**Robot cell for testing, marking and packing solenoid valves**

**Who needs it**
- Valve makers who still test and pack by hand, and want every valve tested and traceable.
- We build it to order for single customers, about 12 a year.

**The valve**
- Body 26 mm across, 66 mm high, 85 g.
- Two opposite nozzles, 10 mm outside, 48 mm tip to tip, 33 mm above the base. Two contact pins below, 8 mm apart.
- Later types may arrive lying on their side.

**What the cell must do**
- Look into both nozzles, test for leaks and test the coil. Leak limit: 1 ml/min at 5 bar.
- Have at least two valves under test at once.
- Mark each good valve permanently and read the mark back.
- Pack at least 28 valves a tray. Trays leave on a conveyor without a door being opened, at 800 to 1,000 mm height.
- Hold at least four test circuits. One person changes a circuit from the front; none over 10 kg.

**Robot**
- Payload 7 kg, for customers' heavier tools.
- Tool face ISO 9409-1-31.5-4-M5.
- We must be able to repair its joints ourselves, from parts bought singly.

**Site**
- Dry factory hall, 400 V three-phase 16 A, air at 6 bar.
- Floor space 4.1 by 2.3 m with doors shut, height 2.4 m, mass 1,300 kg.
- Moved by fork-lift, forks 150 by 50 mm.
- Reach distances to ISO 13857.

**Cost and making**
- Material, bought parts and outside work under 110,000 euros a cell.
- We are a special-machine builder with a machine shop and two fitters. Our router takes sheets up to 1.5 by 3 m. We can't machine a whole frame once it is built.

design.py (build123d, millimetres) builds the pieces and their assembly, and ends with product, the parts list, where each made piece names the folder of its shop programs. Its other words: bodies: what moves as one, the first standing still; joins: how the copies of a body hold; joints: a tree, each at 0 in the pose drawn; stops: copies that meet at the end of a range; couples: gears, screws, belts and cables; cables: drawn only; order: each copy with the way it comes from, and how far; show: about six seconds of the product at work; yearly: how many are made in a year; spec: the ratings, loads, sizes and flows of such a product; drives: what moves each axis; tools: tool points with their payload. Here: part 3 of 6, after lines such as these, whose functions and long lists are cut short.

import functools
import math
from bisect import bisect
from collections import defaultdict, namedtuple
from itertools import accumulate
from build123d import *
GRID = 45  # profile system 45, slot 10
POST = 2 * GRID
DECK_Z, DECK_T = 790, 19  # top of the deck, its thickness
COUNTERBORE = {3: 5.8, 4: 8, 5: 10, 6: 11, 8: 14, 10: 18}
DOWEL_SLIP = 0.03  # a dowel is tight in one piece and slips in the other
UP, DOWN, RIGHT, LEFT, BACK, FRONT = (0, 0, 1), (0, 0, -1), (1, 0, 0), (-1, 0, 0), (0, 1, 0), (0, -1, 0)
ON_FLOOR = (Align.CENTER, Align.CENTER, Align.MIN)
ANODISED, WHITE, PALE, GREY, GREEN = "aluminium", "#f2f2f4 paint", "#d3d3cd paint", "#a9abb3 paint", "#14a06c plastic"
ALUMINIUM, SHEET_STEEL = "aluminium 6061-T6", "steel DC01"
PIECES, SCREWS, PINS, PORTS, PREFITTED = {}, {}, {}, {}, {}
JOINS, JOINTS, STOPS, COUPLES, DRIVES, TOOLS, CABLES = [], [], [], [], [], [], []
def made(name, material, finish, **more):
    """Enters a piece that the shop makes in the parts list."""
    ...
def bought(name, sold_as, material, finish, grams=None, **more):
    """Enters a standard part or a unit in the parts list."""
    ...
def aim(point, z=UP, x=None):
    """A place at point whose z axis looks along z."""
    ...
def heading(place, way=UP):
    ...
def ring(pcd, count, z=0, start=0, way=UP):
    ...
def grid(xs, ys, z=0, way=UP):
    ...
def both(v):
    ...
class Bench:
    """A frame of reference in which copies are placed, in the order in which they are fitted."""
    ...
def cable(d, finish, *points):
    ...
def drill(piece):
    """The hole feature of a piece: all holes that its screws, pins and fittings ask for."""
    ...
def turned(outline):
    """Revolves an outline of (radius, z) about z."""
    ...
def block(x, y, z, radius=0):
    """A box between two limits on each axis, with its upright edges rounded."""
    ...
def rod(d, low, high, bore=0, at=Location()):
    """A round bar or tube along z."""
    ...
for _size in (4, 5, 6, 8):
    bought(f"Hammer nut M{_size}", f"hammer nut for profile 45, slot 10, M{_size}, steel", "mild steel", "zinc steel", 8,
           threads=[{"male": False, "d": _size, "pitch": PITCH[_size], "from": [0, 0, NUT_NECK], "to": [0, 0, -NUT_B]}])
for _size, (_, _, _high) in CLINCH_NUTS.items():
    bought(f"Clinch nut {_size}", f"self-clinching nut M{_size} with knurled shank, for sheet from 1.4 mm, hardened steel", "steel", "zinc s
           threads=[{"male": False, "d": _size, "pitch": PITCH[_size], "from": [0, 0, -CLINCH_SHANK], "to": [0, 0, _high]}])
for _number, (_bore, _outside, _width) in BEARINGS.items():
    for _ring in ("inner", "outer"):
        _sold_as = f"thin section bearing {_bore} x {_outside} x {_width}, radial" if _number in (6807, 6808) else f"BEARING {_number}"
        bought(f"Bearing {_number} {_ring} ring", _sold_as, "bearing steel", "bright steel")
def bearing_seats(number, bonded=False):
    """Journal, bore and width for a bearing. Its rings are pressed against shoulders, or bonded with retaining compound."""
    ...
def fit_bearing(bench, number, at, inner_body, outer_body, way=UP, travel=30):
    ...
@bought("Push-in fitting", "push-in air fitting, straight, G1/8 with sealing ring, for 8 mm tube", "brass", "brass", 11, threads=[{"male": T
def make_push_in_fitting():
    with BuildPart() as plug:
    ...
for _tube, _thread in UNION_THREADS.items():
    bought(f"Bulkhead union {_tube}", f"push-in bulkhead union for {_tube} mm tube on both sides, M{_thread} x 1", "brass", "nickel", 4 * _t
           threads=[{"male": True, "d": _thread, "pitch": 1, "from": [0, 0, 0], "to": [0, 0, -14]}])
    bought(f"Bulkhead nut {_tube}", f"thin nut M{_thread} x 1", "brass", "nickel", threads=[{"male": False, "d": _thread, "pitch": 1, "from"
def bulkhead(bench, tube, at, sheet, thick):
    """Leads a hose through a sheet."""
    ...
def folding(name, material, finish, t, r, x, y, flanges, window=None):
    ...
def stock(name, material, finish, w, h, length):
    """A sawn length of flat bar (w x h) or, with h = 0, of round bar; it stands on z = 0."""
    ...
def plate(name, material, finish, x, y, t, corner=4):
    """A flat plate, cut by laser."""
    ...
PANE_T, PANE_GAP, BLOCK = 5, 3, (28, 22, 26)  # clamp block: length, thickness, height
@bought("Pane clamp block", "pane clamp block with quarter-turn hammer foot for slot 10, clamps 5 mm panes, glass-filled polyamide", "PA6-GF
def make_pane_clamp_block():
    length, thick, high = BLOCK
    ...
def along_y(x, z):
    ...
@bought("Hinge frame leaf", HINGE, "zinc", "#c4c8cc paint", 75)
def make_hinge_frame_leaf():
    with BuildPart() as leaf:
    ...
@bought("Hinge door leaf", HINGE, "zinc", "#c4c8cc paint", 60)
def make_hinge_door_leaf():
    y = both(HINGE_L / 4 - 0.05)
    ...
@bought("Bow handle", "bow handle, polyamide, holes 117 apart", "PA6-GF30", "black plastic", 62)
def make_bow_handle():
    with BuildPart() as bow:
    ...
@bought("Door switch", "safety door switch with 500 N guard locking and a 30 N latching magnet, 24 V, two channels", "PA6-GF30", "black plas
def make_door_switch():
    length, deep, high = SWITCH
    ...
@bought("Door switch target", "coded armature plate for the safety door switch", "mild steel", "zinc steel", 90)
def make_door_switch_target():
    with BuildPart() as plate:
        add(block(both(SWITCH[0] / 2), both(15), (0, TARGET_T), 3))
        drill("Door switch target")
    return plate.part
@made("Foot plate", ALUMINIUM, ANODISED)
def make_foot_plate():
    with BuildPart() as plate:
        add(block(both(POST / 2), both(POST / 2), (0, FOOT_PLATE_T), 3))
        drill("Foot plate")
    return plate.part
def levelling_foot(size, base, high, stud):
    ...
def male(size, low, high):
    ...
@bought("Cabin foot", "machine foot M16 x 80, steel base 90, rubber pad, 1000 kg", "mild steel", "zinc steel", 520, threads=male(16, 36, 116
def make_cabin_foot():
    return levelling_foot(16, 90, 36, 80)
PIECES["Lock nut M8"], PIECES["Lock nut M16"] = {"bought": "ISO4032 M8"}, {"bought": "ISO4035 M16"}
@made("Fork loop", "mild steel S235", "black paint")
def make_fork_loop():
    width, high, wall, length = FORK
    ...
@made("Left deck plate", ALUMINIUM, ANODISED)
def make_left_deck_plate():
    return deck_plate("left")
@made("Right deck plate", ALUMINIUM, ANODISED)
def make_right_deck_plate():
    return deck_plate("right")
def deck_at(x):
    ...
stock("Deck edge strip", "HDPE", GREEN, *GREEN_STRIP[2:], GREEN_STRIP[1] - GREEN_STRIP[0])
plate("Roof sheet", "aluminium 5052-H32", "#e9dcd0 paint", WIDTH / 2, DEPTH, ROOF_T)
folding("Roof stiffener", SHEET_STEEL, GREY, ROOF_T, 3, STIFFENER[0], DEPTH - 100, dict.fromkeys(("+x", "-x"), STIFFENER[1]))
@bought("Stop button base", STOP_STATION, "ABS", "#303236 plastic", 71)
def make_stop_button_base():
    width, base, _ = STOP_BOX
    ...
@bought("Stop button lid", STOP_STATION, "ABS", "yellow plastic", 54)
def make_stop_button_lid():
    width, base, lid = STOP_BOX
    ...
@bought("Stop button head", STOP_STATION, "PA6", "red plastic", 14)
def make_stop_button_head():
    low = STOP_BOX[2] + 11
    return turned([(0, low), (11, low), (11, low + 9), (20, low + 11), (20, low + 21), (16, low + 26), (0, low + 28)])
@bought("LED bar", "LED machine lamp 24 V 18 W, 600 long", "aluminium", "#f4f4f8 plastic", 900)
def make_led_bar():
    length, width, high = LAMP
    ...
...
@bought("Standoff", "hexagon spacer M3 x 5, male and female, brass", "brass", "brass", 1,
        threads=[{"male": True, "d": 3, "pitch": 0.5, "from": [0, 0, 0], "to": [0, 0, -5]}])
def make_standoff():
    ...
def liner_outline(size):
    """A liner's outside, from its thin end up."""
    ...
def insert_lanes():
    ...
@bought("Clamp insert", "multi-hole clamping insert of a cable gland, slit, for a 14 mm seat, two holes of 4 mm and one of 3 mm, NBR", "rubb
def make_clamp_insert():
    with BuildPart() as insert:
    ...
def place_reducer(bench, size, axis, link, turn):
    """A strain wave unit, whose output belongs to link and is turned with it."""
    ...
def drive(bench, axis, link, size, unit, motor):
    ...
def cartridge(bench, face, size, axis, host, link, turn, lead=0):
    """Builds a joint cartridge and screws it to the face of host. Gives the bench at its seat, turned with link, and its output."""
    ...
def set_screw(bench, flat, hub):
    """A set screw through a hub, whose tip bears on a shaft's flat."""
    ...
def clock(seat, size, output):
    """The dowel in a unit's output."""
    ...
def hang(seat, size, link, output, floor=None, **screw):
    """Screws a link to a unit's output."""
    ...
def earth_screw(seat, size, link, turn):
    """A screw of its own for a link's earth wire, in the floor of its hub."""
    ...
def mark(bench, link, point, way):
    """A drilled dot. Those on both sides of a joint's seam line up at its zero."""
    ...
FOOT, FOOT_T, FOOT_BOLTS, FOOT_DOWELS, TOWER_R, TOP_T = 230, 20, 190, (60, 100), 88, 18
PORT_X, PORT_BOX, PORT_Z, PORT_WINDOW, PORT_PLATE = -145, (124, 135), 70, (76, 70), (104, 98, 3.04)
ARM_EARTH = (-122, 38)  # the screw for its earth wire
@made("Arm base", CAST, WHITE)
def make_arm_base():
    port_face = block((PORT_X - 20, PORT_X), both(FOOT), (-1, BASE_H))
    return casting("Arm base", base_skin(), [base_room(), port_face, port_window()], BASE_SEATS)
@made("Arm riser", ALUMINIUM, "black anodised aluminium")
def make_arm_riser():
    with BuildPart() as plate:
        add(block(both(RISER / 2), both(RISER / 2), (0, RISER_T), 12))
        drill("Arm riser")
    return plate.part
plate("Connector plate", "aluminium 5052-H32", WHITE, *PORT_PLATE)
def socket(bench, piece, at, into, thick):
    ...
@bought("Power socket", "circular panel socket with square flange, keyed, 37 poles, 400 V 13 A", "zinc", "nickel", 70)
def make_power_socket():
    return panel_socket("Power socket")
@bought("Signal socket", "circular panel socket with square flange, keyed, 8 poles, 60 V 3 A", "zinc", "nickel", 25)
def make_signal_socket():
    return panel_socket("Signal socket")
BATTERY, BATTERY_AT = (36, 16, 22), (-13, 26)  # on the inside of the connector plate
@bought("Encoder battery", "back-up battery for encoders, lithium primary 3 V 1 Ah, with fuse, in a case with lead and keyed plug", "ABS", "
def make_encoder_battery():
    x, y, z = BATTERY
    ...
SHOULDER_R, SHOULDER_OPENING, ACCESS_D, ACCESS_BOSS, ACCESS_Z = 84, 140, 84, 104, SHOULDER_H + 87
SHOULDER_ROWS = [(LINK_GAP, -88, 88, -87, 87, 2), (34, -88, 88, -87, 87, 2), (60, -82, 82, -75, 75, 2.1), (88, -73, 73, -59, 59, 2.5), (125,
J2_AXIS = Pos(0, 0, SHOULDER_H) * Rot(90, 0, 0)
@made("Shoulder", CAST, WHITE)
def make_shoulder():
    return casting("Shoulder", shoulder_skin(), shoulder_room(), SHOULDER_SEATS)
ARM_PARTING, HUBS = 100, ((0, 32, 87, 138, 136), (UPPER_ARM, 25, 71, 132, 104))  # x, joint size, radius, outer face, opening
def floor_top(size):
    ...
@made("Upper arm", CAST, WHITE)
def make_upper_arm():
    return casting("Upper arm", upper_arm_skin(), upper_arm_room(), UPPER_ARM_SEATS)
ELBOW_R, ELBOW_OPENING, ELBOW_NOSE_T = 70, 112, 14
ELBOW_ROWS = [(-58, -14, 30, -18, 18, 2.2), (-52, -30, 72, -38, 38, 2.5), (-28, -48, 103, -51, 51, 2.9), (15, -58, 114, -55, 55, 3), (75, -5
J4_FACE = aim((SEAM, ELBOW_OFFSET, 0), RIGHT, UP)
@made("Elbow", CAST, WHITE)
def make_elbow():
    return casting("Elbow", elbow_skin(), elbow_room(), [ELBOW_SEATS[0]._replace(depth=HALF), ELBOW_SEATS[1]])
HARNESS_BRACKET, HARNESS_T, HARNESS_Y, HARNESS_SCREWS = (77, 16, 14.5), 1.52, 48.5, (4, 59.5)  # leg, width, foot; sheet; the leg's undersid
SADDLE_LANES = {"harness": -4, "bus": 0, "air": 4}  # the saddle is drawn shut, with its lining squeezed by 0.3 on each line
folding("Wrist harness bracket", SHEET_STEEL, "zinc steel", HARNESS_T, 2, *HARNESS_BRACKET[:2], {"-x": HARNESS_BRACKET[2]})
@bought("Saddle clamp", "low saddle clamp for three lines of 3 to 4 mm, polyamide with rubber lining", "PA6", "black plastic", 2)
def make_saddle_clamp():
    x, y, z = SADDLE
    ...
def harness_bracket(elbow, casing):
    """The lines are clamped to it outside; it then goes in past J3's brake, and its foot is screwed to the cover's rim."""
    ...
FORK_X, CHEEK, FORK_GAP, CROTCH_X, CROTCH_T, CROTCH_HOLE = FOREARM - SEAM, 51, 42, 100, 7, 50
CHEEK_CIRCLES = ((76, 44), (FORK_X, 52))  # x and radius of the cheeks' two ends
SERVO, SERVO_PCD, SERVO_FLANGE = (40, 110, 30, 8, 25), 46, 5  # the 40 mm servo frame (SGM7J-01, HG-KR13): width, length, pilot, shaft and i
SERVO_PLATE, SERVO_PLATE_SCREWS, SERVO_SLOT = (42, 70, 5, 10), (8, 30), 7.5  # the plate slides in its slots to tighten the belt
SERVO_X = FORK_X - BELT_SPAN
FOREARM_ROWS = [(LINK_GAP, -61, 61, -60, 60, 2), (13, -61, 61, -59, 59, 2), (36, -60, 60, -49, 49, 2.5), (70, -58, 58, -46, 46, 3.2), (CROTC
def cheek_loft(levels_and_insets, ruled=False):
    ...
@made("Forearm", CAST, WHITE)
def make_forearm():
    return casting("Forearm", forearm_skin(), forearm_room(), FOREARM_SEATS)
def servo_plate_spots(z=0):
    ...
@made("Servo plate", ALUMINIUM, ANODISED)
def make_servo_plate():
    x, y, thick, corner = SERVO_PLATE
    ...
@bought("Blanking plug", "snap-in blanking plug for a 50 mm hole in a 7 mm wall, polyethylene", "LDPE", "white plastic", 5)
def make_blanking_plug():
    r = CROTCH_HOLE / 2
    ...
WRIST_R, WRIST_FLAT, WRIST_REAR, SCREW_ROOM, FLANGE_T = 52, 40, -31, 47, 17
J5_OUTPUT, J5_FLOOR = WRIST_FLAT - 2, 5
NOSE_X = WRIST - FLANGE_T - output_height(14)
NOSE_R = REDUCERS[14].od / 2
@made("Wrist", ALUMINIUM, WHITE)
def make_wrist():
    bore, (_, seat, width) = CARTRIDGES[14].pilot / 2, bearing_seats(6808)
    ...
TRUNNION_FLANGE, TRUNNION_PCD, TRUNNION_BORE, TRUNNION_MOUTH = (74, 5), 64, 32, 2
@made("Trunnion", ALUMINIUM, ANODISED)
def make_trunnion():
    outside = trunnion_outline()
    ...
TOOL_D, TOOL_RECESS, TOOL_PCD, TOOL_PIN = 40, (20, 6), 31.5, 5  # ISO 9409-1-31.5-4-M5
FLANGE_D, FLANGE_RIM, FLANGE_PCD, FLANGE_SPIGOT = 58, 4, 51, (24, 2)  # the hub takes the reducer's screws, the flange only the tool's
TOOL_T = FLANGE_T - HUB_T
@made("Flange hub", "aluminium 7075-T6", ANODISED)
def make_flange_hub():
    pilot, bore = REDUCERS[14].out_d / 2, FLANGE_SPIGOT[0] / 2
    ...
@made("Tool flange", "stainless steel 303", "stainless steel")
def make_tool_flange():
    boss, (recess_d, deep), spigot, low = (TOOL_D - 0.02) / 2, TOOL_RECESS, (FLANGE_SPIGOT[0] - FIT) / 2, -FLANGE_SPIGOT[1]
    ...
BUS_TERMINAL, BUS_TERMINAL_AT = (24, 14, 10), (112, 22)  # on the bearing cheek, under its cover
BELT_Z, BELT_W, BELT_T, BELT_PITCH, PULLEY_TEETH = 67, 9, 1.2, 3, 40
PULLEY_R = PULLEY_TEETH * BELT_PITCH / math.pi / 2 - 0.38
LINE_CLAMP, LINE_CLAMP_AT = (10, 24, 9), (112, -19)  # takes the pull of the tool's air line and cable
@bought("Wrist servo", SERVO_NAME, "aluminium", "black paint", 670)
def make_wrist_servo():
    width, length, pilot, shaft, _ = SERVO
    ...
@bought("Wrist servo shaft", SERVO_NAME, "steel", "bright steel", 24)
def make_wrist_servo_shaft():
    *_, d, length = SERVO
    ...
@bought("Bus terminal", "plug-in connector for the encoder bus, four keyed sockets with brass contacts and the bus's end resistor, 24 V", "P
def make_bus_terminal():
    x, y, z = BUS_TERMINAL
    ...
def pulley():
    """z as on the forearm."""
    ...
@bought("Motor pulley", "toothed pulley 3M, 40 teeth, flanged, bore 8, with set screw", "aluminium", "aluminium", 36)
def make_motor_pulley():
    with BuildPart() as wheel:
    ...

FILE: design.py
PIECES["Set screw"] = {"bought": f"ISO4026 M3x{SET_SCREW_L}"}


def make_set_screw():
    return turned([(0, -SET_SCREW_L), (1.1, -SET_SCREW_L), (1.5, 0.4 - SET_SCREW_L), (1.5, 0), (0.8, 0), (0.8, -1.5), (0, -1.5)])


@bought("Reducer pulley", "toothed pulley 3M, 40 teeth, flanged, with pilot 32 and six screw holes", "aluminium", "aluminium", 20)
def make_reducer_pulley():
    r = REDUCERS[170]
    face = J5_OUTPUT + r.out_z - r.in_z
    with BuildPart() as wheel:
        add(pulley())
        add(rod(r.in_d, 0, face), mode=Mode.SUBTRACT)
        add(rod(14, 0, 100), mode=Mode.SUBTRACT)
        drill("Reducer pulley")
    return wheel.part


def loop(circles, thick, width):
    """A closed belt round two circles (x, y, radius)."""
    (x0, y0, r0), (x1, y1, r1) = circles
    along, lean = math.degrees(math.atan2(y1 - y0, x1 - x0)), math.degrees(math.asin((r1 - r0) / math.hypot(x1 - x0, y1 - y0)))
    with BuildPart() as belt:
        with BuildSketch():
            for more, mode in ((thick, Mode.ADD), (0, Mode.SUBTRACT)):
                with BuildLine():
                    first = CenterArc((x0, y0), r0 + more, along + 90 + lean, 180 - 2 * lean)
                    second = CenterArc((x1, y1), r1 + more, along - 90 - lean, 180 + 2 * lean)
                    Line(first @ 1, second @ 0)
                    Line(second @ 1, first @ 0)
                make_face(mode=mode)
        extrude(amount=width)
    return belt.part


@bought("Wrist belt", "toothed belt 3M, 9 wide, 330 long", "rubber", "black rubber", 6, flexible=True)
def make_wrist_belt():
    return loop([(SERVO_X, 0, PULLEY_R), (FORK_X, 0, PULLEY_R)], BELT_T, BELT_W)


@bought("Line clamp", "saddle clamp for two lines of 3 to 4 mm, polyamide with rubber insert", "PA6", "black plastic", 3)
def make_line_clamp():
    x, y, z = LINE_CLAMP
    with BuildPart() as saddle:
        add(block(both(x / 2), both(y / 2), (0, z), 2))
        add([rod(d, -x, x, at=aim((0, v, z / 2), RIGHT)) for d, v in ((4, -2.4), (3, 2.4))], mode=Mode.SUBTRACT)
        drill("Line clamp")
    return saddle.part


def line_clamp(bench, at, into, **screw):
    """Gives the points where the air line and the cable pass it."""
    bench.on_face("Line clamp", at, 3, grid([0], both(LINE_CLAMP[1] / 2 - 3.5)), LINE_CLAMP[2], into, travel=20, **screw)
    return [[bench.on(at).via((u, v, LINE_CLAMP[2] / 2), RIGHT) for u in both(LINE_CLAMP[0] / 2)] for v in both(2.4)]


# covers
COVER_WALL, COVER_LEDGE = 2.5, 3
CAPS = {"Shoulder cover": (162, 30, 151, 4), "Shoulder cap": (ACCESS_BOSS, 10, 94, 3), "Lower hub cap": (168, 14, 150, 4), "Upper hub cap": (136, 14, 118, 4), "Elbow cover": (134, 26, 123, 4)}  # diameter, height, screw circle, screws
WRIST_COVER_H, WRIST_COVER_SCREWS = 35, ((112, -38, -90), (112, 38, 90), (FORK_X + 47, 0, 0))
SCOOP, SCOOP_DEPTH, WRIST_BOSS_R = (72, 128, 26), 5, 55  # from its tip to its wide end, half width
TOOL_LINES = (138, -19, 14)  # where the tool's air line and cable leave: x, y, the grommet's hole


def screw_notch(spot, high):
    """Opens a screw's counterbore toward the rim, along the spot's x."""
    return spot * block((0, 30), both(COUNTERBORE[3] / 2), (COVER_LEDGE, high + 1))


def cap(piece):
    d, high, pcd, count = CAPS[piece]
    crown = min(0.45 * high, 12)
    with BuildPart() as cover:
        for wall, mode in ((0, Mode.ADD), (COVER_WALL, Mode.SUBTRACT)):
            with BuildSketch(Plane.XZ):
                with BuildLine():
                    rim = TangentArc((d / 2 - wall, 0), (d / 2 - crown - 0.6 * wall, high - wall), tangent=(0, 1))
                    Polyline(rim @ 1, (0, high - wall), (0, 0), rim @ 0)
                make_face()
            dome = revolve(axis=Axis.Z, mode=mode)
            whole = dome if not wall else whole
        for k in range(count):
            spot = Rot(0, 0, 45 + 360 * k / count) * Pos(pcd / 2, 0, 0)
            add(spot * block((-5.5, 30), both(5.5), (0, high), 5) & whole)
            add(screw_notch(spot, high), mode=Mode.SUBTRACT)
        drill(piece)
    return cover.part


for _name in CAPS:
    made(_name, "PETG", WHITE)


def make_shoulder_cover():
    return cap("Shoulder cover")


def make_shoulder_cap():
    return cap("Shoulder cap")


def make_lower_hub_cap():
    return cap("Lower hub cap")


def make_upper_hub_cap():
    return cap("Upper hub cap")


def make_elbow_cover():
    return cap("Elbow cover")


def close(bench, piece, at, host):
    _, high, pcd, count = CAPS[piece]
    cover = bench.put(piece, at, heading(at), 40)
    bench.screws(3, [at * spot for spot in ring(pcd, count, high, 45)], [(cover, high)], host, sunk=high - COVER_LEDGE, length=8)


def scoop(more=0):
    """The hollow that deepens toward the wrist's round boss; with more, the wall under it."""
    tip, end, half = SCOOP
    with BuildPart() as hollow:
        with BuildSketch(Plane.XZ):
            Polygon((tip - 3 * more, WRIST_COVER_H + 1), (tip - 3 * more, WRIST_COVER_H - 1 - more), (end + more, WRIST_COVER_H - SCOOP_DEPTH - more), (end + more, WRIST_COVER_H + 1), align=None)
        extrude(amount=half + 2 * more, both=True)
        with BuildSketch():
            Polygon((tip - 3 * more, 0), (end + more, -half - 2 * more), (end + more, half + 2 * more), align=None)
            with Locations((FORK_X, 0)):
                Circle(WRIST_BOSS_R - more, mode=Mode.SUBTRACT)
        extrude(amount=2 * WRIST_COVER_H, mode=Mode.INTERSECT)
    return hollow.part


def wrist_cover():
    high, spots = WRIST_COVER_H, [Pos(x, y, 0) * Rot(0, 0, outward) for x, y, outward in WRIST_COVER_SCREWS]
    crown = [(0, 0), (0.3 * high, 0.7), (0.6 * high, 3.5), (0.82 * high, 7.5), (high, 13)]
    with BuildPart() as cover:
        add(cheek_loft(crown))
        with BuildPart(mode=Mode.PRIVATE) as room:
            add(cheek_loft([(z * (high - 2.2) / high - 1, inset + COVER_WALL + 0.3) for z, inset in crown]))
            add([spot * block((-4.8, 30), both(4.8), (-2, high), 4.5) for spot in spots], mode=Mode.SUBTRACT)
            add(scoop(COVER_WALL), mode=Mode.SUBTRACT)
        add(room.part, mode=Mode.SUBTRACT)
        add([screw_notch(spot, high) for spot in spots], mode=Mode.SUBTRACT)
        add(scoop(), mode=Mode.SUBTRACT)
    return cover.part


@made("Belt cover", "PETG", WHITE)
def make_belt_cover():
    with BuildPart() as cover:
        add(wrist_cover())
        drill("Belt cover")
    return cover.part


@made("Cable cover", "PETG", WHITE)
def make_cable_cover():
    with BuildPart() as cover:
        add(wrist_cover())
        drill("Cable cover")
    return cover.part


# tool: z from the flange's face, x toward the upper gripper
ADAPTER, CARRIER, CARRIER_WALL = (88, 70, 25), (72, 56, 78), 10
GRIPPER, GRIPPER_Z, JAW, JAW_OPEN, JAW_STROKE, JAW_PINION = (76, 42, 62), 65, (36, 14, 14), 7, 6, 6
FINGER_H, FINGER_BASE, FINGER_BLADE, FINGER_W = 76, 8, (10, 18), 16
FINGER_GROOVE = (30, 10, 1.5)  # length, width, depth: its edges centre the valve 1 mm before the stroke ends
TOOL_VALVES = (34, 50, 44)
GRIPPER_NAME = "parallel gripper with air cylinder, jaws coupled by rack and pinion, 6 mm a jaw, 140 N at 6 bar"


@made("Tool adapter", ALUMINIUM, "#20283a anodised aluminium")
def make_tool_adapter():
    x, y, z = ADAPTER
    with BuildPart() as adapter:
        add(block(both(x / 2), both(y / 2), (0, z), 10))
        add(rod(TOOL_RECESS[0] - FIT, -4, 0))
        drill("Tool adapter")
    return adapter.part


@made("Gripper carrier", ALUMINIUM, ANODISED)
def make_gripper_carrier():
    x, y, z = CARRIER
    with BuildPart() as carrier:
        with BuildSketch(Plane.XZ) as side:
            Rectangle(x, z, align=(Align.CENTER, Align.MIN))
            with Locations((0, CARRIER_WALL + z / 2)):
                RectangleRounded(x - 2 * CARRIER_WALL, z, 8, mode=Mode.SUBTRACT)
        extrude(amount=y / 2, both=True)
        drill("Gripper carrier")
    return carrier.part

@bought("Gripper", GRIPPER_NAME, "aluminium", "#4a4a34 anodised aluminium", 330)
def make_gripper():
    x, y, z = GRIPPER
    with BuildPart() as body:
        add(block(both(x / 2), both(y / 2), (0, z), 3))
        add(block(both(x), both(JAW[1] / 2 + 0.05), (z - JAW[2] + 2.95, z)), mode=Mode.SUBTRACT)
        add(block(both(x), both(JAW[1] / 2 + 2.05), (z - JAW[2] + 2.95, z - JAW[2] + 7.05)), mode=Mode.SUBTRACT)
        add([rod(3.05, z - JAW[2] - 3, z), rod(5.1, z - JAW[2] - 3.05, z - JAW[2] - 0.95)], mode=Mode.SUBTRACT)  # the pinion's journal and collar
        with Locations(*[(dx, side * y / 2, 0) for dx in both(8) for side in both(1)]):  # grooves for the jaw sensors
            Box(4, 6, z - 20, align=ON_FLOOR, mode=Mode.SUBTRACT)
        drill("Gripper")
    return body.part


@bought("Gripper jaw", GRIPPER_NAME, "steel", "blackened steel", 45)
def make_gripper_jaw():
    x, y, z = JAW
    with BuildPart() as jaw:
        add(block((0, x), both(y / 2), (-z, 0)))
        add(block((0, x), both(y / 2 + 2), (-z, 4 - z)))
        add(block((-12, 0), (JAW_PINION / 2, y / 2 - 1), (-z, 4 - z)))  # its rack, which passes the other jaw's
        add(block((0, 12), (0.8 - y / 2, JAW_PINION / 2), (-z, 4.2 - z)), mode=Mode.SUBTRACT)
        drill("Gripper jaw")
    return jaw.part


@bought("Gripper pinion", GRIPPER_NAME, "steel", "blackened steel", 1)
def make_gripper_pinion():
    return turned([(0, -6), (2.5, -6), (2.5, -4), (1.5, -4), (1.5, 0), (JAW_PINION / 2 - 0.05, 0), (JAW_PINION / 2 - 0.05, 4), (0, 4)])


def finger_outline():
    inner, outer = FINGER_BLADE
    return [(0, 0), (JAW[0], 0), (JAW[0], FINGER_BASE), (outer + 4, FINGER_BASE), (outer, FINGER_H), (inner, FINGER_H), (inner, FINGER_BASE), (0, FINGER_BASE)]


@made("Finger", "aluminium 7075-T6", "black anodised aluminium")
def make_finger():
    with BuildPart() as finger:
        with BuildSketch(Plane.XZ) as side:
            Polygon(*finger_outline(), align=None)
            fillet([v for v in side.vertices() if v.Y == FINGER_BASE and 0 < v.X < JAW[0]], 3.6)
        extrude(amount=FINGER_W / 2, both=True)
        with BuildSketch(Plane((FINGER_BLADE[0], 0, FINGER_H), x_dir=UP, z_dir=RIGHT)):
            SlotOverall(2 * FINGER_GROOVE[0], FINGER_GROOVE[1])
        extrude(amount=FINGER_GROOVE[2], mode=Mode.SUBTRACT)
        drill("Finger")
    return finger.part


@bought("Tool valves", "miniature valve block, two 5/2 valves, 24 V 1 W, with bus node for the jaw sensors", "aluminium", "#6a4a3c plastic", 110)
def make_tool_valves():
    x, y, z = TOOL_VALVES
    with BuildPart() as valves:
        add(block(both(z / 2), both(y / 2), (0, 12), 2))
        for side in both(1):
            add(block(both(z / 2), sorted((side, side * 13)), (12, x), 1.5))
        drill("Tool valves")
    return valves.part


def tool(hand, flange):
    adapter_spots, pin = ring(TOOL_PCD, 4, ADAPTER[2], 45), ring(TOOL_PCD, 1)
    hand.pins(TOOL_PIN, 10, pin, flange, 5)
    adapter = hand.put("Tool adapter", travel=20)
    hand.hole(adapter, "ream", pin[0] * Rot(180, 0, 0), TOOL_PIN + DOWEL_SLIP, 6)
    hand.screws(5, adapter_spots, [(adapter, ADAPTER[2])], flange, sunk=11, length=22, thick=TOOL_T)
    side = aim((ADAPTER[0] / 2, 0, 0), RIGHT, UP)
    hand.screws(3, [side * spot for spot in grid([11], both(19), 12)], [(hand.put("Tool valves", side, RIGHT), 12)], adapter, travel=150)
    PORTS["tool clamp"] = line_clamp(hand, aim((26, -ADAPTER[1] / 2, ADAPTER[2] / 2), FRONT), adapter)
    dowels = grid([0], both(20), ADAPTER[2])
    hand.pins(4, 10, dowels, adapter, 6)
    carrier = hand.on_face("Gripper carrier", Pos(0, 0, ADAPTER[2]), 5, grid(both(13), both(22)), CARRIER_WALL, adapter)
    for spot in dowels:
        hand.hole(carrier, "ream", spot * Rot(180, 0, 0), 4 + DOWEL_SLIP, 5)
    for name, side in (("upper", 1), ("lower", -1)):
        at = aim((side * CARRIER[0] / 2, 0, GRIPPER_Z), (side, 0, 0), UP)
        grip = hand.on(at)
        seats = [Rot(0, 0, turn) * Pos(JAW_OPEN, 0, GRIPPER[2] + 3) for turn in (0, 180)]
        middle, turn = Pos(0, 0, GRIPPER[2] + 3 - JAW[2]), round(math.degrees(2 / JAW_PINION), 2)  # degrees a mm
        body, pinion, *jaws = grip.step([grip.place("Gripper"), grip.place("Gripper pinion", middle, f"{name} pinion"), *[grip.place("Gripper jaw", seat, f"{name} jaw {k + 1}") for k, seat in enumerate(seats)]])
        grip.screws(4, grid(both(18), both(15), GRIPPER[2]), [(body, GRIPPER[2])], carrier, sunk=GRIPPER[2] - 12, thick=CARRIER_WALL)
        for k, (seat, jaw) in enumerate(zip(seats, jaws)):
            grip.on(body=f"{name} jaw {k + 1}").on_face("Finger", seat, 3, grid((3.5, JAW[0] - 4.5), [0]), FINGER_BASE, jaw)
            grip.joint(f"{name} jaw {k + 1}", "slide", f"{name} jaw {k + 1}", seat.position, heading(seat, LEFT), range=[0, JAW_STROKE])
        grip.joint(f"{name} pinion", "hinge", f"{name} pinion", middle.position)
        COUPLES.append({"follows": f"{name} pinion", "drive": f"{name} jaw 1", "ratio": turn, "between": [pinion, jaws[0]], "unit": True})
        COUPLES.append({"follows": f"{name} jaw 2", "drive": f"{name} pinion", "ratio": 1 / turn, "between": [jaws[1], pinion], "unit": True})
        DRIVES.append({"joint": f"{name} jaw 1", "by": [body, jaws[0]], "rated": 140, "peak": 140, "speed": 120, "brake": False})


def arm(cell):
    """The arm, from the riser out."""
    foot = cell.on(Pos(ARM_X, ARM_Y, DECK_Z) * Rot(0, 0, ARM_FACING))
    riser = foot.on_face("Arm riser", Location(), 10, grid(both(RISER / 2 - 18), both(RISER / 2 - 18)), RISER_T, deck_at(ARM_X), sunk=11, thick=DECK_T)
    base = foot.on(Pos(0, 0, RISER_T))
    dowels = grid([FOOT_DOWELS[0]], both(FOOT_DOWELS[1]))
    base.pins(8, 20, dowels, riser, 12)
    casing = base.on_face("Arm base", Location(), 10, grid(both(FOOT_BOLTS / 2), both(FOOT_BOLTS / 2)), FOOT_T, riser, sunk=2, thick=RISER_T)
    for spot in dowels:
        base.hole(casing, "ream", spot * Rot(180, 0, 0), 8 + DOWEL_SLIP, 9)
    seat, output = cartridge(base, Pos(0, 0, BASE_H), 32, "J1", casing, "shoulder", POSE["J1"], lead=180)
    port = aim((PORT_X, 0, PORT_Z), LEFT)
    panel = base.put_sheet("Connector plate", port, LEFT, 60)
    inside = base.beforehand(panel).on(port * Pos(*BATTERY_AT, 0))
    inside.screws(3, grid(both(BATTERY[0] / 2 - 4), [0], PORT_PLATE[2]), [(panel, PORT_PLATE[2])], inside.put("Encoder battery", aim((0, 0, 0), DOWN), DOWN, 20), head="button")
    PORTS["battery"] = [inside.via((x, 0, -BATTERY[2]), DOWN) for x in both(2)]
    mark(base, casing, (TOWER_R, 0, BASE_H - 6), RIGHT)
    base.on(port).screws(4, grid(both(PORT_PLATE[0] / 2 - 7), both(PORT_PLATE[1] / 2 - 7), PORT_PLATE[2]), [(panel, PORT_PLATE[2])], casing, head="button", length=10, thick=11)
    base.screws(5, [Pos(*ARM_EARTH, PORT_BOX[1])], [], casing, thick=8)
    PORTS["arm earth"] = base.via((ARM_EARTH[0] - 4, ARM_EARTH[1], PORT_BOX[1] + 2), RIGHT)
    for piece, x, y in (("Power socket", -15, 0), ("Signal socket", 21, 14)):
        socket(base, piece, port * Pos(x, y, PORT_PLATE[2]), panel, PORT_PLATE[2])
        PORTS[piece] = base.on(port).via((x, y, PORT_PLATE[2] + 9), DOWN)
    bulkhead(base, 4, port * Pos(21, -18, PORT_PLATE[2]), panel, PORT_PLATE[2])
    PORTS["arm air"] = base.on(port).via((21, -18, PORT_PLATE[2] + 9), DOWN)

    shoulder = base.on(Pos(0, 0, BASE_H) * Rot(0, 0, POSE["J1"]), "shoulder")
    casing = shoulder.put("Shoulder", travel=40)
    hang(seat, 32, casing, output)
    earth_screw(seat, 32, casing, 0)
    mark(shoulder, casing, (SHOULDER_ROWS[0][2], 0, LINK_GAP + 6), RIGHT)
    mark(shoulder.on(J2_AXIS), casing, (SHOULDER_R, 0, HALF - 9), RIGHT)
    seat, output = cartridge(shoulder, J2_AXIS * Pos(0, 0, HALF), 32, "J2", casing, "upper arm", 90 - POSE["J2"], lead=-90)
    close(shoulder, "Shoulder cap", Pos(0, 0, ACCESS_Z), casing)
    close(shoulder, "Shoulder cover", J2_AXIS * aim((0, 0, -HALF), DOWN), casing)

    upper = shoulder.on(J2_AXIS * Rot(0, 0, 90 - POSE["J2"]), "upper arm")
    link = upper.put("Upper arm", travel=40)
    hang(seat, 32, link, output)
    earth_screw(seat, 32, link, 90)
    for x, _, radius, *_ in HUBS:
        mark(upper, link, (x, -radius, HALF + LINK_GAP + 7), FRONT)
    elbow = upper.on(Pos(UPPER_ARM, 0, 0) * Rot(0, 0, -POSE["J3"]), "elbow")
    group = elbow.aside()
    casing = group.put("Elbow")
    mark(group, casing, (0, -ELBOW_R, HALF - 8), FRONT)
    mark(group, casing, (SEAM - 6, ELBOW_ROWS[-1][2], 0), BACK)
    seat, output = cartridge(group, Pos(0, 0, HALF), 25, "J3", casing, "upper arm", POSE["J3"])
    elbow.fit(group, "elbow group", DOWN, 40)
    hang(Bench(seat.at, seat.body, cell.steps), 25, link, output)
    for piece, (x, _, _, top, _) in zip(("Lower hub cap", "Upper hub cap"), HUBS):
        close(upper, piece, Pos(x, 0, top), link)
    seat, output = cartridge(elbow, J4_FACE, 17, "J4", casing, "forearm", 0, lead=90)
    harness_bracket(elbow, casing)
    close(elbow, "Elbow cover", aim((0, 0, -HALF), DOWN), casing)

    fore = elbow.on(Pos(SEAM, ELBOW_OFFSET, 0), "forearm")
    fork = fore.put("Forearm", way=RIGHT, travel=40)
    hang(seat, 17, fork, output)
    mark(fore, fork, (LINK_GAP + 6, FOREARM_ROWS[0][2], 0), BACK)
    mark(fore, fork, (FORK_X, CHEEK_CIRCLES[1][1], (CHEEK + FORK_GAP) / 2), BACK)
    JOINS.append([fore.put("Blanking plug", aim((CROTCH_X, 0, 0), RIGHT), RIGHT, 150), fork, "snap"])
    wrist = fore.on(Pos(FORK_X, 0, 0) * Rot(0, 0, -POSE["J5"]), "wrist")
    casing = wrist_drive(fore, wrist, fork)
    seat, output = cartridge(wrist, aim((NOSE_X, 0, 0), RIGHT, BACK), 14, "J6", casing, "flange", 180, lead=-90)
    hand = wrist.on(aim((WRIST, 0, 0), RIGHT, BACK), "flange")
    hub = hand.put("Flange hub", Pos(0, 0, -FLANGE_T), travel=20)
    hang(seat, 14, hub, output, sunk=3.2)
    mark(wrist.on(Rot(45, 0, 0)), casing, (0, WRIST_R, 0), BACK)
    mark(wrist, casing, (NOSE_X - 12, NOSE_R, 0), BACK)
    mark(hand, hub, (FLANGE_D / 2, 0, -FLANGE_T), RIGHT)
    joint = hand.on(Pos(0, 0, -TOOL_T))
    joint.pins(3, 10, dowel := ring(FLANGE_PCD, 1, start=180), hub, 7)
    flange = joint.on_face("Tool flange", Location(), 3, ring(FLANGE_PCD, 6, start=30), FLANGE_RIM, hub, travel=20, length=10)
    joint.hole(flange, "clear", dowel[0] * Pos(0, 0, FLANGE_RIM), 3.1, FLANGE_RIM)
    tool(hand, flange)
    # the rated load may lie as far from both wrist axes as the jaws of a gripper
    TOOLS.append({"on": flange, "at": hand.point(-CARRIER[0] / 2 - GRIPPER[2] - 3, 0, GRIPPER_Z), "payload_kg": PAYLOAD})
    arm_cables(base, shoulder, upper, elbow, fore, wrist, hand)


def wrist_drive(fore, wrist, fork):
    """J5: servo, belt and flat reducer on the near cheek, the trunnion and its bearing on the far one."""
    r = REDUCERS[170]
    casing = wrist.put("Wrist", way=RIGHT, travel=130)
    seat = fore.on(aim((FORK_X, 0, J5_OUTPUT + r.out_z), DOWN))
    group = seat.aside()
    unit = group.step(place_reducer(group, 170, "J5", "wrist", POSE["J5"]))
    clock(group.on(Rot(0, 0, POSE["J5"]), "wrist"), 170, unit[1])
    seat.fit(group, "J5 reducer", DOWN, 40)
    seat.screws(r.screw, ring(r.pcd, r.count, 0, 15, DOWN), [(unit[0], r.flange)], fork, thick=CHEEK - FORK_GAP, length=14)
    hang(seat.on(Rot(0, 0, POSE["J5"]), "wrist"), 170, casing, unit[1], J5_FLOOR, travel=110)
    far = fore.on(Pos(FORK_X, 0, -CHEEK))
    inner, outer = fit_bearing(far, 6808, Pos(0, 0, CHEEK - WRIST_FLAT), "forearm", "wrist", DOWN)  # pressed into the wrist through the cheek's bore
    trunnion = far.put("Trunnion", way=DOWN, travel=30)
    JOINS.extend([[outer, casing, "press"], [inner, trunnion, "glue"]])
    far.screws(4, ring(TRUNNION_PCD, 4, -TRUNNION_FLANGE[1], 45, DOWN), [(trunnion, TRUNNION_FLANGE[1])], fork, thick=CHEEK - FORK_GAP, length=12)
    motor, thick = fore.aside(Pos(SERVO_X, 0, CHEEK)), SERVO_PLATE[2]
    plate = motor.put("Servo plate")
    servo, shaft = motor.step([motor.place("Wrist servo"), motor.place("Wrist servo shaft", body="J5 motor")], DOWN, 30)
    motor.screws(4, ring(SERVO_PCD, 2, -SERVO_FLANGE, 45, DOWN), [(servo, SERVO_FLANGE)], plate, thick=thick, travel=SERVO[1])
    spinning = motor.on(Pos(0, 0, -CHEEK), "J5 motor")
    small = spinning.put("Motor pulley", travel=30)
    set_screw(spinning, aim((SERVO[3] / 2 - 0.5, 0, BELT_Z - 5), RIGHT), small)
    fore.fit(motor, "servo group", UP, SERVO[1] + 20)
    fore.on(Pos(SERVO_X, 0, CHEEK)).screws(4, servo_plate_spots(thick), [(None, thick)], fork)
    slow = fore.on(Pos(FORK_X, 0, 0), "J5 rotor")
    large, top = slow.put("Reducer pulley", travel=20), BELT_Z + BELT_W + 1.3
    slow.screws(r.in_screw, ring(r.in_pcd, 6, top), [(large, top - (J5_OUTPUT + r.out_z - r.in_z))], unit[2], sunk=2.3, length=10)
    belt = fore.place("Wrist belt", Pos(0, 0, BELT_Z))
    fore.steps.append({"put": [belt], "in_place": "wound"})  # slipped over the pulleys with the servo slid forward
    drive(seat, "J5", "wrist", 170, unit, [servo, shaft])
    fore.joint("J5 motor", "hinge", "J5 motor", (SERVO_X, 0, BELT_Z), DOWN)
    COUPLES.append({"follows": "J5 motor", "drive": "J5 rotor", "between": [small, large], "belt": belt})
    fore.on_face("Bus terminal", aim((*BUS_TERMINAL_AT, -CHEEK), DOWN), 3, grid(both(8), [-2]), BUS_TERMINAL[2], fork, thick=CHEEK - FORK_GAP)
    PORTS["cheek clamp"] = line_clamp(fore, aim((*LINE_CLAMP_AT, -CHEEK), DOWN), fork, thick=CHEEK - FORK_GAP)
    for piece, at in (("Belt cover", Pos(0, 0, CHEEK)), ("Cable cover", aim((0, 0, -CHEEK), DOWN))):
        cover = fore.put(piece, at, heading(at), 50)
        fore.screws(3, [at * Pos(x, y, WRIST_COVER_H) for x, y, _ in WRIST_COVER_SCREWS], [(cover, WRIST_COVER_H)], fork, sunk=WRIST_COVER_H - COVER_LEDGE, thick=CHEEK - FORK_GAP, length=10)
    outlet, size = Pos(*TOOL_LINES[:2], -CHEEK - WRIST_COVER_H), TOOL_LINES[2]
    fore.hole(cover, "clear", outlet * Rot(180, 0, 0), size, 8)
    JOINS.append([fore.put(f"Grommet {size}", outlet, DOWN, 20), cover, "press"])
    return casing


def arm_cables(base, shoulder, upper, elbow, fore, wrist, hand):
    """Motor cables, earth wires, encoder bus and tool air, from the connector plate through the hollow shafts. Their contacts are crimped on before they are drawn in, and latch in the plugs after."""
    def plug(size):
        return CARTRIDGES[size].flange + levels(size).board - BOARD_T - 2

    def mouth(size):
        return CARTRIDGES[size].flange + liner_outline(size)[0][1]

    def legs(k):
        """The way from joint to joint for lane k, as far as the elbow."""
        u, v = ((2.1, 2.1), (-2.1, 2.1), (-2.1, -2.1), (2.1, -2.1), (5.5, 0.0), (-5.5, 0.0), (0.0, 7.5), (0.0, -6.5), (5.5, -5.5))[k]
        top, w = output_height(32) + CARTRIDGES[32].floor, 1.6 * v
        return [
            [base.via((-100, 2 * u, 52 + w), (1, 0, -0.5)), base.via((-30, u, 26 + w), RIGHT), base.via((u, v, BASE_H + mouth(32) - 2), UP), shoulder.via((u, v, top), UP), shoulder.via((2 * u, 18 + w, 100), (0, 0.5, 1))],
            [shoulder.via((2 * u, 56, 142 + w / 2), (0, 1, 1)), shoulder.via((2 * u, 82, 172), UP), shoulder.via((u, -HALF - mouth(32), SHOULDER_H + v), FRONT), upper.via((u, v, floor_top(32)), UP), upper.via((26, 2 * u, 122 + w / 2), RIGHT),
             upper.via((110, 2 * u, 112 + w), RIGHT), upper.via((310, 18 + 2 * u, 104 + w), RIGHT), upper.via((UPPER_ARM - 26, 2 * u, 114 + w / 2), RIGHT), upper.via((UPPER_ARM + u, v, floor_top(25)), DOWN),
             elbow.via((u, v, HALF + mouth(25) - 1), DOWN)],
            [elbow.via((23, 2 * u, -73 + w / 2), RIGHT), elbow.via((50, 2 * u, -47 + w / 2), (0.6, 0.1, 1))],
            [elbow.via((120, 20 + 2 * u, -12 + w), (1, 0.15, 0.2))],
        ]

    def behind_j3(line, y):
        """From J3's bore round the back of its motor to the elbow's clamp."""
        z = SADDLE_LANES[line]
        return [elbow.via((-26, y, -75), LEFT), elbow.via((-50, y + 6, -50), (0, 0.4, 1)), elbow.via((-41, 35, 2 * z - 14), (0.6, 0.7, 0.5)), elbow.via((-12, HARNESS_Y + HARNESS_T + WRIST_LINES[line] / 2, z), RIGHT)]

    def through_j4(line):
        """Free from the elbow's clamp to the insert that turns with the forearm, then down past the servo."""
        lane = insert_lanes()[line].position
        y, z = -2 * lane.Y, lane.X - 14
        return [*PORTS["elbow clamp"][line], *PORTS["J4 insert"][line], fore.via((46, y, z), DOWN), fore.via((45, y, -52), DOWN), fore.via((64, y, -71), RIGHT)]

    def tap(k, way):
        return fore.via((BUS_TERMINAL_AT[0] + 5.5 * (k - 1.5), BUS_TERMINAL_AT[1] - BUS_TERMINAL[1] / 2 + 2.5, -CHEEK - BUS_TERMINAL[2] / 2), way)

    def run(k, count):
        return [point for leg in legs(k)[:count] for point in leg]

    power, signal, air = (base.via((PORT_X + x, y, PORT_Z - z), RIGHT) for x, y, z in ((11, -15, 0), (11, 21, 14), (2, 21, -18)))
    trunnion = [fore.via((FORK_X - 30, 0, -73), RIGHT), fore.via((FORK_X, 0, -52), UP)]
    # between its two clamps, outside the wrist, the tool's air line and cable are coiled, and stretch round it as J6 turns
    air_line, tool_bus = ([*cheek, fore.via((TOOL_LINES[0], TOOL_LINES[1] - v, -CHEEK - WRIST_COVER_H + 4), DOWN), fore.via((FORK_X + 20, 10 - 2 * v, -135), RIGHT), hand.via((-12, -72, 2 * v), (0.6, 1, 0.3)), *adapter]
                          for cheek, adapter, v in zip(PORTS["cheek clamp"], PORTS["tool clamp"], both(2.4)))
    servo_end = CHEEK - SERVO[1]
    cable(5, "orange rubber", power, base.via((-95, 0, 96), (1, 0, 1)), PORTS["J1 motor"])
    cable(5, "orange rubber", power, *run(6, 1)[:-1], PORTS["J2 motor"])
    cable(4, "orange rubber", power, *run(5, 3), elbow.via((70, -5, -22), UP), PORTS["J3 motor"])
    cable(4, "orange rubber", power, *run(4, 4), elbow.via((185, ELBOW_OFFSET - 31, 0), RIGHT), PORTS["J4 motor"])
    cable(WRIST_LINES["harness"], "orange rubber", power, *run(2, 2), *behind_j3("harness", 0), *through_j4("harness"), fore.via((SERVO_X + 14, 0, servo_end), (1, 0, 1)))
    cable(3, "orange rubber", fore.via((SERVO_X + 14, 0, servo_end), (1, 0, -1)), *trunnion, PORTS["J6 motor"])  # J6's cores leave the harness behind J5's plug
    cable(3, EARTH, power, *run(8, 1)[:-1], shoulder.via((16, -4, 68), RIGHT), PORTS["Shoulder earth"])
    cable(3, EARTH, power, *run(7, 2)[:9], upper.via((0, 10, floor_top(32) + 20), BACK), PORTS["Upper arm earth"])
    cable(WRIST_LINES["air"], "blue plastic", air, base.via((PORT_X + 22, 21, PORT_Z + 18), RIGHT), base.via((-78, 12, 54), (1, -0.3, -0.8)), *run(3, 2)[1:], *behind_j3("air", -5), *through_j4("air"),
          *air_line, hand.via((ADAPTER[0] / 2 + 20, -13, 4), BACK))
    # the encoder bus goes from board to board, and from the terminal in the forearm to the servo, J6 and the tool
    boards = [lambda way: base.via((-36, 0, BASE_H + plug(32)), way), lambda way: shoulder.via((0, -HALF - plug(32), SHOULDER_H - 36), way),
              lambda way: elbow.via((36, 0, HALF + plug(25)), way), lambda way: elbow.via((SEAM + plug(17), ELBOW_OFFSET - 21, 0), way)]
    one, two, three, four = legs(1)
    cable(4, "green rubber", signal, boards[0](UP))
    for colour, lead in zip(("red rubber", "black rubber"), PORTS["battery"]):
        cable(1.5, colour, lead, boards[0](UP))
    cable(4, "green rubber", boards[0](DOWN), *one[1:], boards[1]((0, -0.3, 1)))
    cable(4, "green rubber", boards[1](BACK), *two[1:], three[0], boards[2](UP))
    cable(4, "green rubber", boards[2](DOWN), elbow.via((48, 0, -48), RIGHT), elbow.via((72, 4, -34), (1, 0.3, 0.6)), *four, boards[3](RIGHT))
    cable(WRIST_LINES["bus"], "green rubber", boards[3](LEFT), elbow.via((130, ELBOW_OFFSET, 24), (-1, 0.5, 0)), elbow.via((-8, 80, 0), LEFT), elbow.via((-22, 66, 0), FRONT), *through_j4("bus"), tap(0, BACK))
    cable(3, "green rubber", tap(1, FRONT), fore.via((SERVO_X + 32, -8, -CHEEK - 13), LEFT), fore.via((SERVO_X + 10, -8, servo_end), (-1, 0, 1)))
    cable(3, "green rubber", tap(3, FRONT), *trunnion, wrist.via((NOSE_X + plug(14), 0, -24), (-1, 0, 1)))
    cable(3, "green rubber", tap(2, FRONT), fore.via((96, -3, -CHEEK - 6), FRONT), *tool_bus, hand.via((ADAPTER[0] / 2 + 27, -13, -2), BACK))
    for side in both(1):
        for z in (GRIPPER_Z - 26, GRIPPER_Z + 26):  # two hoses to each gripper
            start = hand.via((ADAPTER[0] / 2 + 24 + 4 * side, -13, 18 if z < GRIPPER_Z else 11), FRONT)
            cable(4, "black plastic", start, hand.via((35 + 30 * side, -56, z / 2 + 10), (side - 1, 0, 1)), hand.via((side * 60, -GRIPPER[1] / 2, z), BACK))


# ================================================================ conveyor
CONVEYOR_Y, CONVEYOR_W, CONVEYOR_X = 1217.5, 415, (-1030, 655)
BEAM_TOP = DECK_Z + POST
DRUM_X, DRUM_D, DRUM_Z, IDLER_X, IDLER_D, IDLER_Z, ROLLER_L = -1158, 96, DECK_Z + GRID, 690, 51, BEAM_TOP - GRID / 2, 320
BELT_WIDTH, CONVEYOR_BELT_T, BED_T, BED_X = 300, 2.1, 2.66, (-1030, 650)
BELT_TOP = DRUM_Z + DRUM_D / 2 + CONVEYOR_BELT_T
END_PLATE_T, END_PLATE, END_SCREWS_X, HUB_PCD = 16, ((-67, 68, 52), (68, 126, 22), (126, 238, 42)), (150, 215), 54  # head, neck and tail: from, to, half height
TAKE_UP, TAKE_UP_SCREWS, JACK_BLOCK, JACK_SCREW = (-130, 26, 22), (-115, -90, -65), (31.75, 38.1, 19), 55  # 18 mm of take-up
TRAY_STOP, TRAY_SENSOR, DRUM_GUARD = (19.05, 203.2, 140), (18, 32, 12), (190, 1.9)
INDEX_PIN, INDEX_NOTCH = (16, 30, 11), (16.1, 22, 3)  # the stop's pin centres the tray: diameter, length, pressed in; width, depth, lead-in
HOOD_X, HOOD_Z, HOOD_FLANGE = DRUM_X + END_PLATE[0][0], (DRUM_Z - END_PLATE[0][2], BEAM_TOP + 2.5), 40  # the nose guard ends 3 mm from the belt
NECK_INFILL, NECK_SCREWS = (69, 94), 35  # a clear plate behind each end plate's neck keeps fingers from the drum's nip
EXIT_STOP, EXIT_STOP_X, EXIT_SENSOR_X = (15, 10, 300), -1205, -1130  # the tray's end meets it here
DRIVE_JOURNAL, KEY = (18, 66), (6, 6, 40)  # diameter, length; key DIN 6885
STAND_X, STAND_CLEAR, STAND_BARS_Z, CROSS_MEMBERS_X = -908, 85, (300, 660), (-780, -150, 420)
GUIDE_X, GUIDE_Z, GUIDE = (-905, 490), 955, (65, 35)  # the upper rails are a shelf for the next tray, and keep the lower one from rising
BRACKETS_X, BRACKET, STRIP, TRAY_PLAY = (-870, -347, 90, 450), (70, 225, 6.35), (50, 12), 2.5
SIDE_STRIPS = (("Exit guide", (-1330, -915), (-1010, -945)), ("Side strip", (-914, 650), (-780, -320, 150, 610)))  # they guide the tray: ends, screws
TUNNEL_X, TUNNEL_H, TUNNEL_T = (-730, 125), 140, 4
# Infills, baffle and lintel leave one way in, 105 high and over 1100 from the gripper (ISO 13857 asks 850)
INFILL_X, BAFFLE_X, LINTEL, LINTEL_DROP = (GUIDE_X[0], TUNNEL_X[1]), (GUIDE_X[0], -316), (423, 64), 18
TRAY, TRAY_POCKETS, POCKET_PITCH, POCKET_DEPTH, TRAY_X, SPARE_TRAY_X = (545, 310, 52), (8, 4), 62, 34, 465, -635
VALVE_D, VALVE_H, NOZZLE_D, NOZZLE_Z, NOZZLE_Y = 26, 66, 10, 33, 24
TRAY_SEAT, NEST_SEAT = (VALVE_D + 1, NOZZLE_D + 0.5), (VALVE_D + 0.2, NOZZLE_D + 0.2)  # a bore takes the valve, a groove its nozzles, which sets its angle
GROOVE_DEPTH, GROOVE_LEAD_IN, SEAT_LEAD_IN = 7, 1, 2
GEARMOTOR = "geared motor 180 W with worm gearbox, 400 V three-phase, IP55, 40 rpm, 12 N m, hollow shaft 18 with keyway"


def end_plate_outline():
    upper = [(x, half) for x0, x1, half in END_PLATE for x in (x0, x1)]
    with BuildSketch() as outline:
        Polygon(*[(x, -y) for x, y in upper], *upper[::-1], align=None)
        fillet(outline.vertices(), 8)
    return outline.sketch


@made("End plate", ALUMINIUM, ANODISED)
def make_end_plate():
    _, seat, width = bearing_seats(6004)
    with BuildPart() as side:
        extrude(end_plate_outline(), END_PLATE_T)
        add(rod(seat, 0, width), mode=Mode.SUBTRACT)
        add(rod(seat - 5, 0, END_PLATE_T), mode=Mode.SUBTRACT)
        drill("End plate")
    return side.part


@made("Take up plate", ALUMINIUM, ANODISED)
def make_take_up_plate():
    (x0, x1, half), (_, seat, width) = TAKE_UP, bearing_seats(6002)
    with BuildPart() as side:
        add(block((x0, x1), both(half), (0, END_PLATE_T), 8))
        add(rod(seat, 0, width), mode=Mode.SUBTRACT)
        add(rod(seat - 5, 0, END_PLATE_T), mode=Mode.SUBTRACT)
        drill("Take up plate")
    return side.part


def roller_outline(d, bearing, drive=False):
    """Half a roller, from its middle to the end of one journal."""
    (journal, _, width), shoulder, barrel = bearing_seats(bearing), CONVEYOR_W / 2, ROLLER_L / 2
    r, end = journal / 2, shoulder + width + 1
    points = [(d / 2, barrel / 3), (d / 2 - 0.3, barrel - 1), (d / 2 - 1.3, barrel), (r + 2.5, barrel), (r + 2.5, shoulder)]  # crowned
    if not drive:
        return points + [(r, shoulder), (r, end - 0.6), (r - 0.6, end)]
    r_drive, tip = (DRIVE_JOURNAL[0] - FIT) / 2, end + DRIVE_JOURNAL[1]
    return points + [(r, shoulder), (r, end - 0.6), (r_drive, end), (r_drive, tip - 0.6), (r_drive - 0.6, tip)]


def roller(near, far):
    return turned([(0, -near[-1][1]), *[(r, -z) for r, z in near[::-1]], *far, (0, far[-1][1])])


KEY_Z = CONVEYOR_W / 2 + END_PLATE_T + 30


@made("Drive drum", "aluminium 7075-T6", ANODISED)
def make_drive_drum():
    with BuildPart() as barrel:
        add(roller(roller_outline(DRUM_D, 6004), roller_outline(DRUM_D, 6004, True)))
        with BuildSketch(Plane((DRIVE_JOURNAL[0] / 2 - 3.5, 0, KEY_Z), x_dir=UP, z_dir=RIGHT)):
            SlotOverall(KEY[2], KEY[0])
        extrude(amount=5, mode=Mode.SUBTRACT)
    return barrel.part


@made("Idler roller", "aluminium 7075-T6", ANODISED)
def make_idler_roller():
    return roller(roller_outline(IDLER_D, 6002), roller_outline(IDLER_D, 6002))


@bought("Drum key", "round-ended key DIN 6885 A, 6 x 6 x 40", "steel C45", "bright steel")
def make_drum_key():
    with BuildPart() as key:
        with BuildSketch():
            SlotOverall(KEY[2], KEY[0])
        extrude(amount=KEY[1])
    return key.part


CAP_D, CAP_T = 66, 8


@made("Bearing cap", "acetal (POM)", "black plastic")
def make_bearing_cap():
    with BuildPart() as lid:
        add(turned([(0, 0), (CAP_D / 2, 0), (CAP_D / 2, CAP_T - 1), (CAP_D / 2 - 1, CAP_T), (0, CAP_T)]))
        drill("Bearing cap")
    return lid.part


@bought("Gearmotor", GEARMOTOR, "aluminium", "#23346e paint", 5200)
def make_gearmotor():
    with BuildPart() as case:
        add(block((-42, 46), (-50, 42), (0, 64), 10))
        along = aim((46, -12, 56), RIGHT)
        add(rod(80, -6, 14, at=along))
        add(rod(96, 14, 170, at=along))
        add(rod(100, 170, 215, at=along))  # fan cowl
        add(block((90, 160), (-45, 20), (100, 132), 5))  # terminal box
        add(rod(30.2, -1, 70), mode=Mode.SUBTRACT)
        add(rod(46.2, 11.9, 26.1), mode=Mode.SUBTRACT)
        drill("Gearmotor")
    return case.part


@bought("Gearmotor hollow shaft", GEARMOTOR, "steel", "bright steel", 320)
def make_gearmotor_hollow_shaft():
    with BuildPart() as shaft:
        add(rod(30, 1, 63, DRIVE_JOURNAL[0]))
        add(rod(46, 12, 26, DRIVE_JOURNAL[0]))  # the worm wheel
        add(block((0, DRIVE_JOURNAL[0] / 2 + 2.8), both(KEY[0] / 2 + 0.01), (0, 64)), mode=Mode.SUBTRACT)
    return shaft.part


@bought("Conveyor belt", "flat conveyor belt, soft PVC on fabric, 2.1 mm, 300 wide, with a hinged lacing", "PVC", "#14804f rubber", 2800, flexible=True)
def make_conveyor_belt():
    return loop([(DRUM_X, DRUM_Z, DRUM_D / 2), (IDLER_X, IDLER_Z, IDLER_D / 2)], CONVEYOR_BELT_T, BELT_WIDTH)


@bought("Stand foot", "machine foot M8 x 80, steel base 45, 200 kg", "mild steel", "zinc steel", 90, threads=male(8, 22, 102))
def make_stand_foot():
    return levelling_foot(8, 45, 22, 80)


@bought("Angle bracket", "cast angle bracket 45 x 45 for slotted profile", "aluminium", "#9a9da0 paint", 60)
def make_angle_bracket():
    with BuildPart() as angle:
        with BuildSketch(Plane.XZ):
            Polygon((0, 0), (43, 0), (43, 6), (6, 43), (0, 43), align=None)
        extrude(amount=21, both=True)
        add(block((6, 50), both(17), (6, 50)), mode=Mode.SUBTRACT)
        drill("Angle bracket")
    return angle.part


plate("Slider bed", "aluminium 5052-H32", "#505458 anodised aluminium", BED_X[1] - BED_X[0], CONVEYOR_W, BED_T)
plate("Guide bracket", ALUMINIUM, ANODISED, *BRACKET)
plate("Drum guard", SHEET_STEEL, "black paint", DRUM_GUARD[0], CONVEYOR_W + 2 * END_PLATE_T, DRUM_GUARD[1])
folding("Nose guard", SHEET_STEEL, "black paint", DRUM_GUARD[1], 2, CONVEYOR_W - 2, HOOD_Z[1] - HOOD_Z[0], dict.fromkeys(("+y", "-y"), HOOD_FLANGE))
folding("Tunnel baffle", "acrylic", "clear", TUNNEL_T, 10, BAFFLE_X[1] - BAFFLE_X[0], CONVEYOR_W - 2 * TUNNEL_T - 8, {"+x": TUNNEL_H - TUNNEL_T - 8})
plate("Tunnel infill", "PC", "clear", INFILL_X[1] - INFILL_X[0], 58, PANE_T)
plate("Neck infill", "PC", "clear", *NECK_INFILL, PANE_T)
plate("Lintel strip", "PC", "clear", *LINTEL, PANE_T)
stock("Exit stop", "HDPE", GREEN, *EXIT_STOP)
stock("Jack block", ALUMINIUM, ANODISED, *JACK_BLOCK)
stock("Tray stop", ALUMINIUM, ANODISED, *TRAY_STOP)
stock("Tray guide", "HDPE", GREEN, *GUIDE, GUIDE_X[1] - GUIDE_X[0])
for (_name, (_start, _end), _), _finish in zip(SIDE_STRIPS, (GREEN, "#1e1e20 plastic")):
    stock(_name, "HDPE", _finish, *STRIP, _end - _start)
folding("Tunnel guard", "acrylic", "clear", TUNNEL_T, 10, TUNNEL_X[1] - TUNNEL_X[0], CONVEYOR_W, {"+y": TUNNEL_H, "-y": TUNNEL_H})


def tray_pockets():
    return [(POCKET_PITCH * (i - (TRAY_POCKETS[0] - 1) / 2), POCKET_PITCH * (j - (TRAY_POCKETS[1] - 1) / 2)) for i in range(TRAY_POCKETS[0]) for j in range(TRAY_POCKETS[1])]

def valve_seats(top, places, sizes, length):
    """What is cut away for a row of valves along y: their bores and the nozzles' groove, each with a lead-in."""
    (r, half), x = (size / 2 for size in sizes), places[0][0]
    bore = turned([(0, -POCKET_DEPTH), (r, -POCKET_DEPTH), (r, -SEAT_LEAD_IN), (r + SEAT_LEAD_IN, 0), (0, 0)])
    with BuildPart() as room:
        with BuildSketch(Plane.XY.offset(top)), Locations((x, 0)):
            SlotCenterToCenter(length, 2 * half, rotation=90)
        extrude(amount=-GROOVE_DEPTH)
        with BuildSketch(Plane.XY.offset(top - GROOVE_LEAD_IN)), Locations((x, 0)):
            SlotCenterToCenter(length, 2 * half, rotation=90)
        extrude(amount=GROOVE_LEAD_IN, taper=-45)
        add([Pos(u, v, top) * bore for u, v in places])
    return room.part


GROOVE_L = POCKET_PITCH * (TRAY_POCKETS[1] - 1) + 2 * NOZZLE_Y + 2


@made("Tray", "HDPE", "#1e1e20 plastic")
def make_tray():
    (x, y, z), (wide, deep, lead), row = TRAY, INDEX_NOTCH, TRAY_POCKETS[1]
    with BuildPart() as tray:
        with BuildSketch():
            RectangleRounded(x, y, 30)
            with PolarLocations(x / 2, 2):  # it may go in either way round
                SlotCenterToCenter(2 * deep, wide, mode=Mode.SUBTRACT)
                Polygon((-3 * lead, -wide / 2), (0, -wide / 2 - lead), (0, wide / 2 + lead), (-3 * lead, wide / 2), align=None, mode=Mode.SUBTRACT)
        extrude(amount=z)
        add([valve_seats(z, tray_pockets()[k * row:(k + 1) * row], TRAY_SEAT, GROOVE_L) for k in range(TRAY_POCKETS[0])], mode=Mode.SUBTRACT)
    return tray.part


@bought("Tray sensor", "diffuse light sensor, 24 V, with 2 m lead", "ABS", "black plastic", 10)
def make_tray_sensor():
    x, y, z = TRAY_SENSOR
    with BuildPart() as sensor:
        add(block(both(x / 2), both(y / 2), (0, z), 2))
        drill("Tray sensor")
    return sensor.part


@bought("Valve", "solenoid valve under test, two nozzles, two contact pins", "PA6-GF30", "#b8a060 plastic", 85)
def make_valve():
    with BuildPart() as valve:
        add(turned([(0, 4), (9, 4), (9, 0), (VALVE_D / 2, 0), (VALVE_D / 2, VALVE_H - 2), (VALVE_D / 2 - 2, VALVE_H), (0, VALVE_H)]))
        add(rod(NOZZLE_D, -NOZZLE_Y, NOZZLE_Y, at=along_y(0, NOZZLE_Z)))
        add(rod(5, -NOZZLE_Y, NOZZLE_Y, at=along_y(0, NOZZLE_Z)), mode=Mode.SUBTRACT)
        add(block(both(7), both(VALVE_D), (0, 4)), mode=Mode.SUBTRACT)  # the pins can be seen through its skirt
        with GridLocations(8, 0, 2, 1):
            Cylinder(0.8, 5, align=ON_FLOOR)
    return valve.part
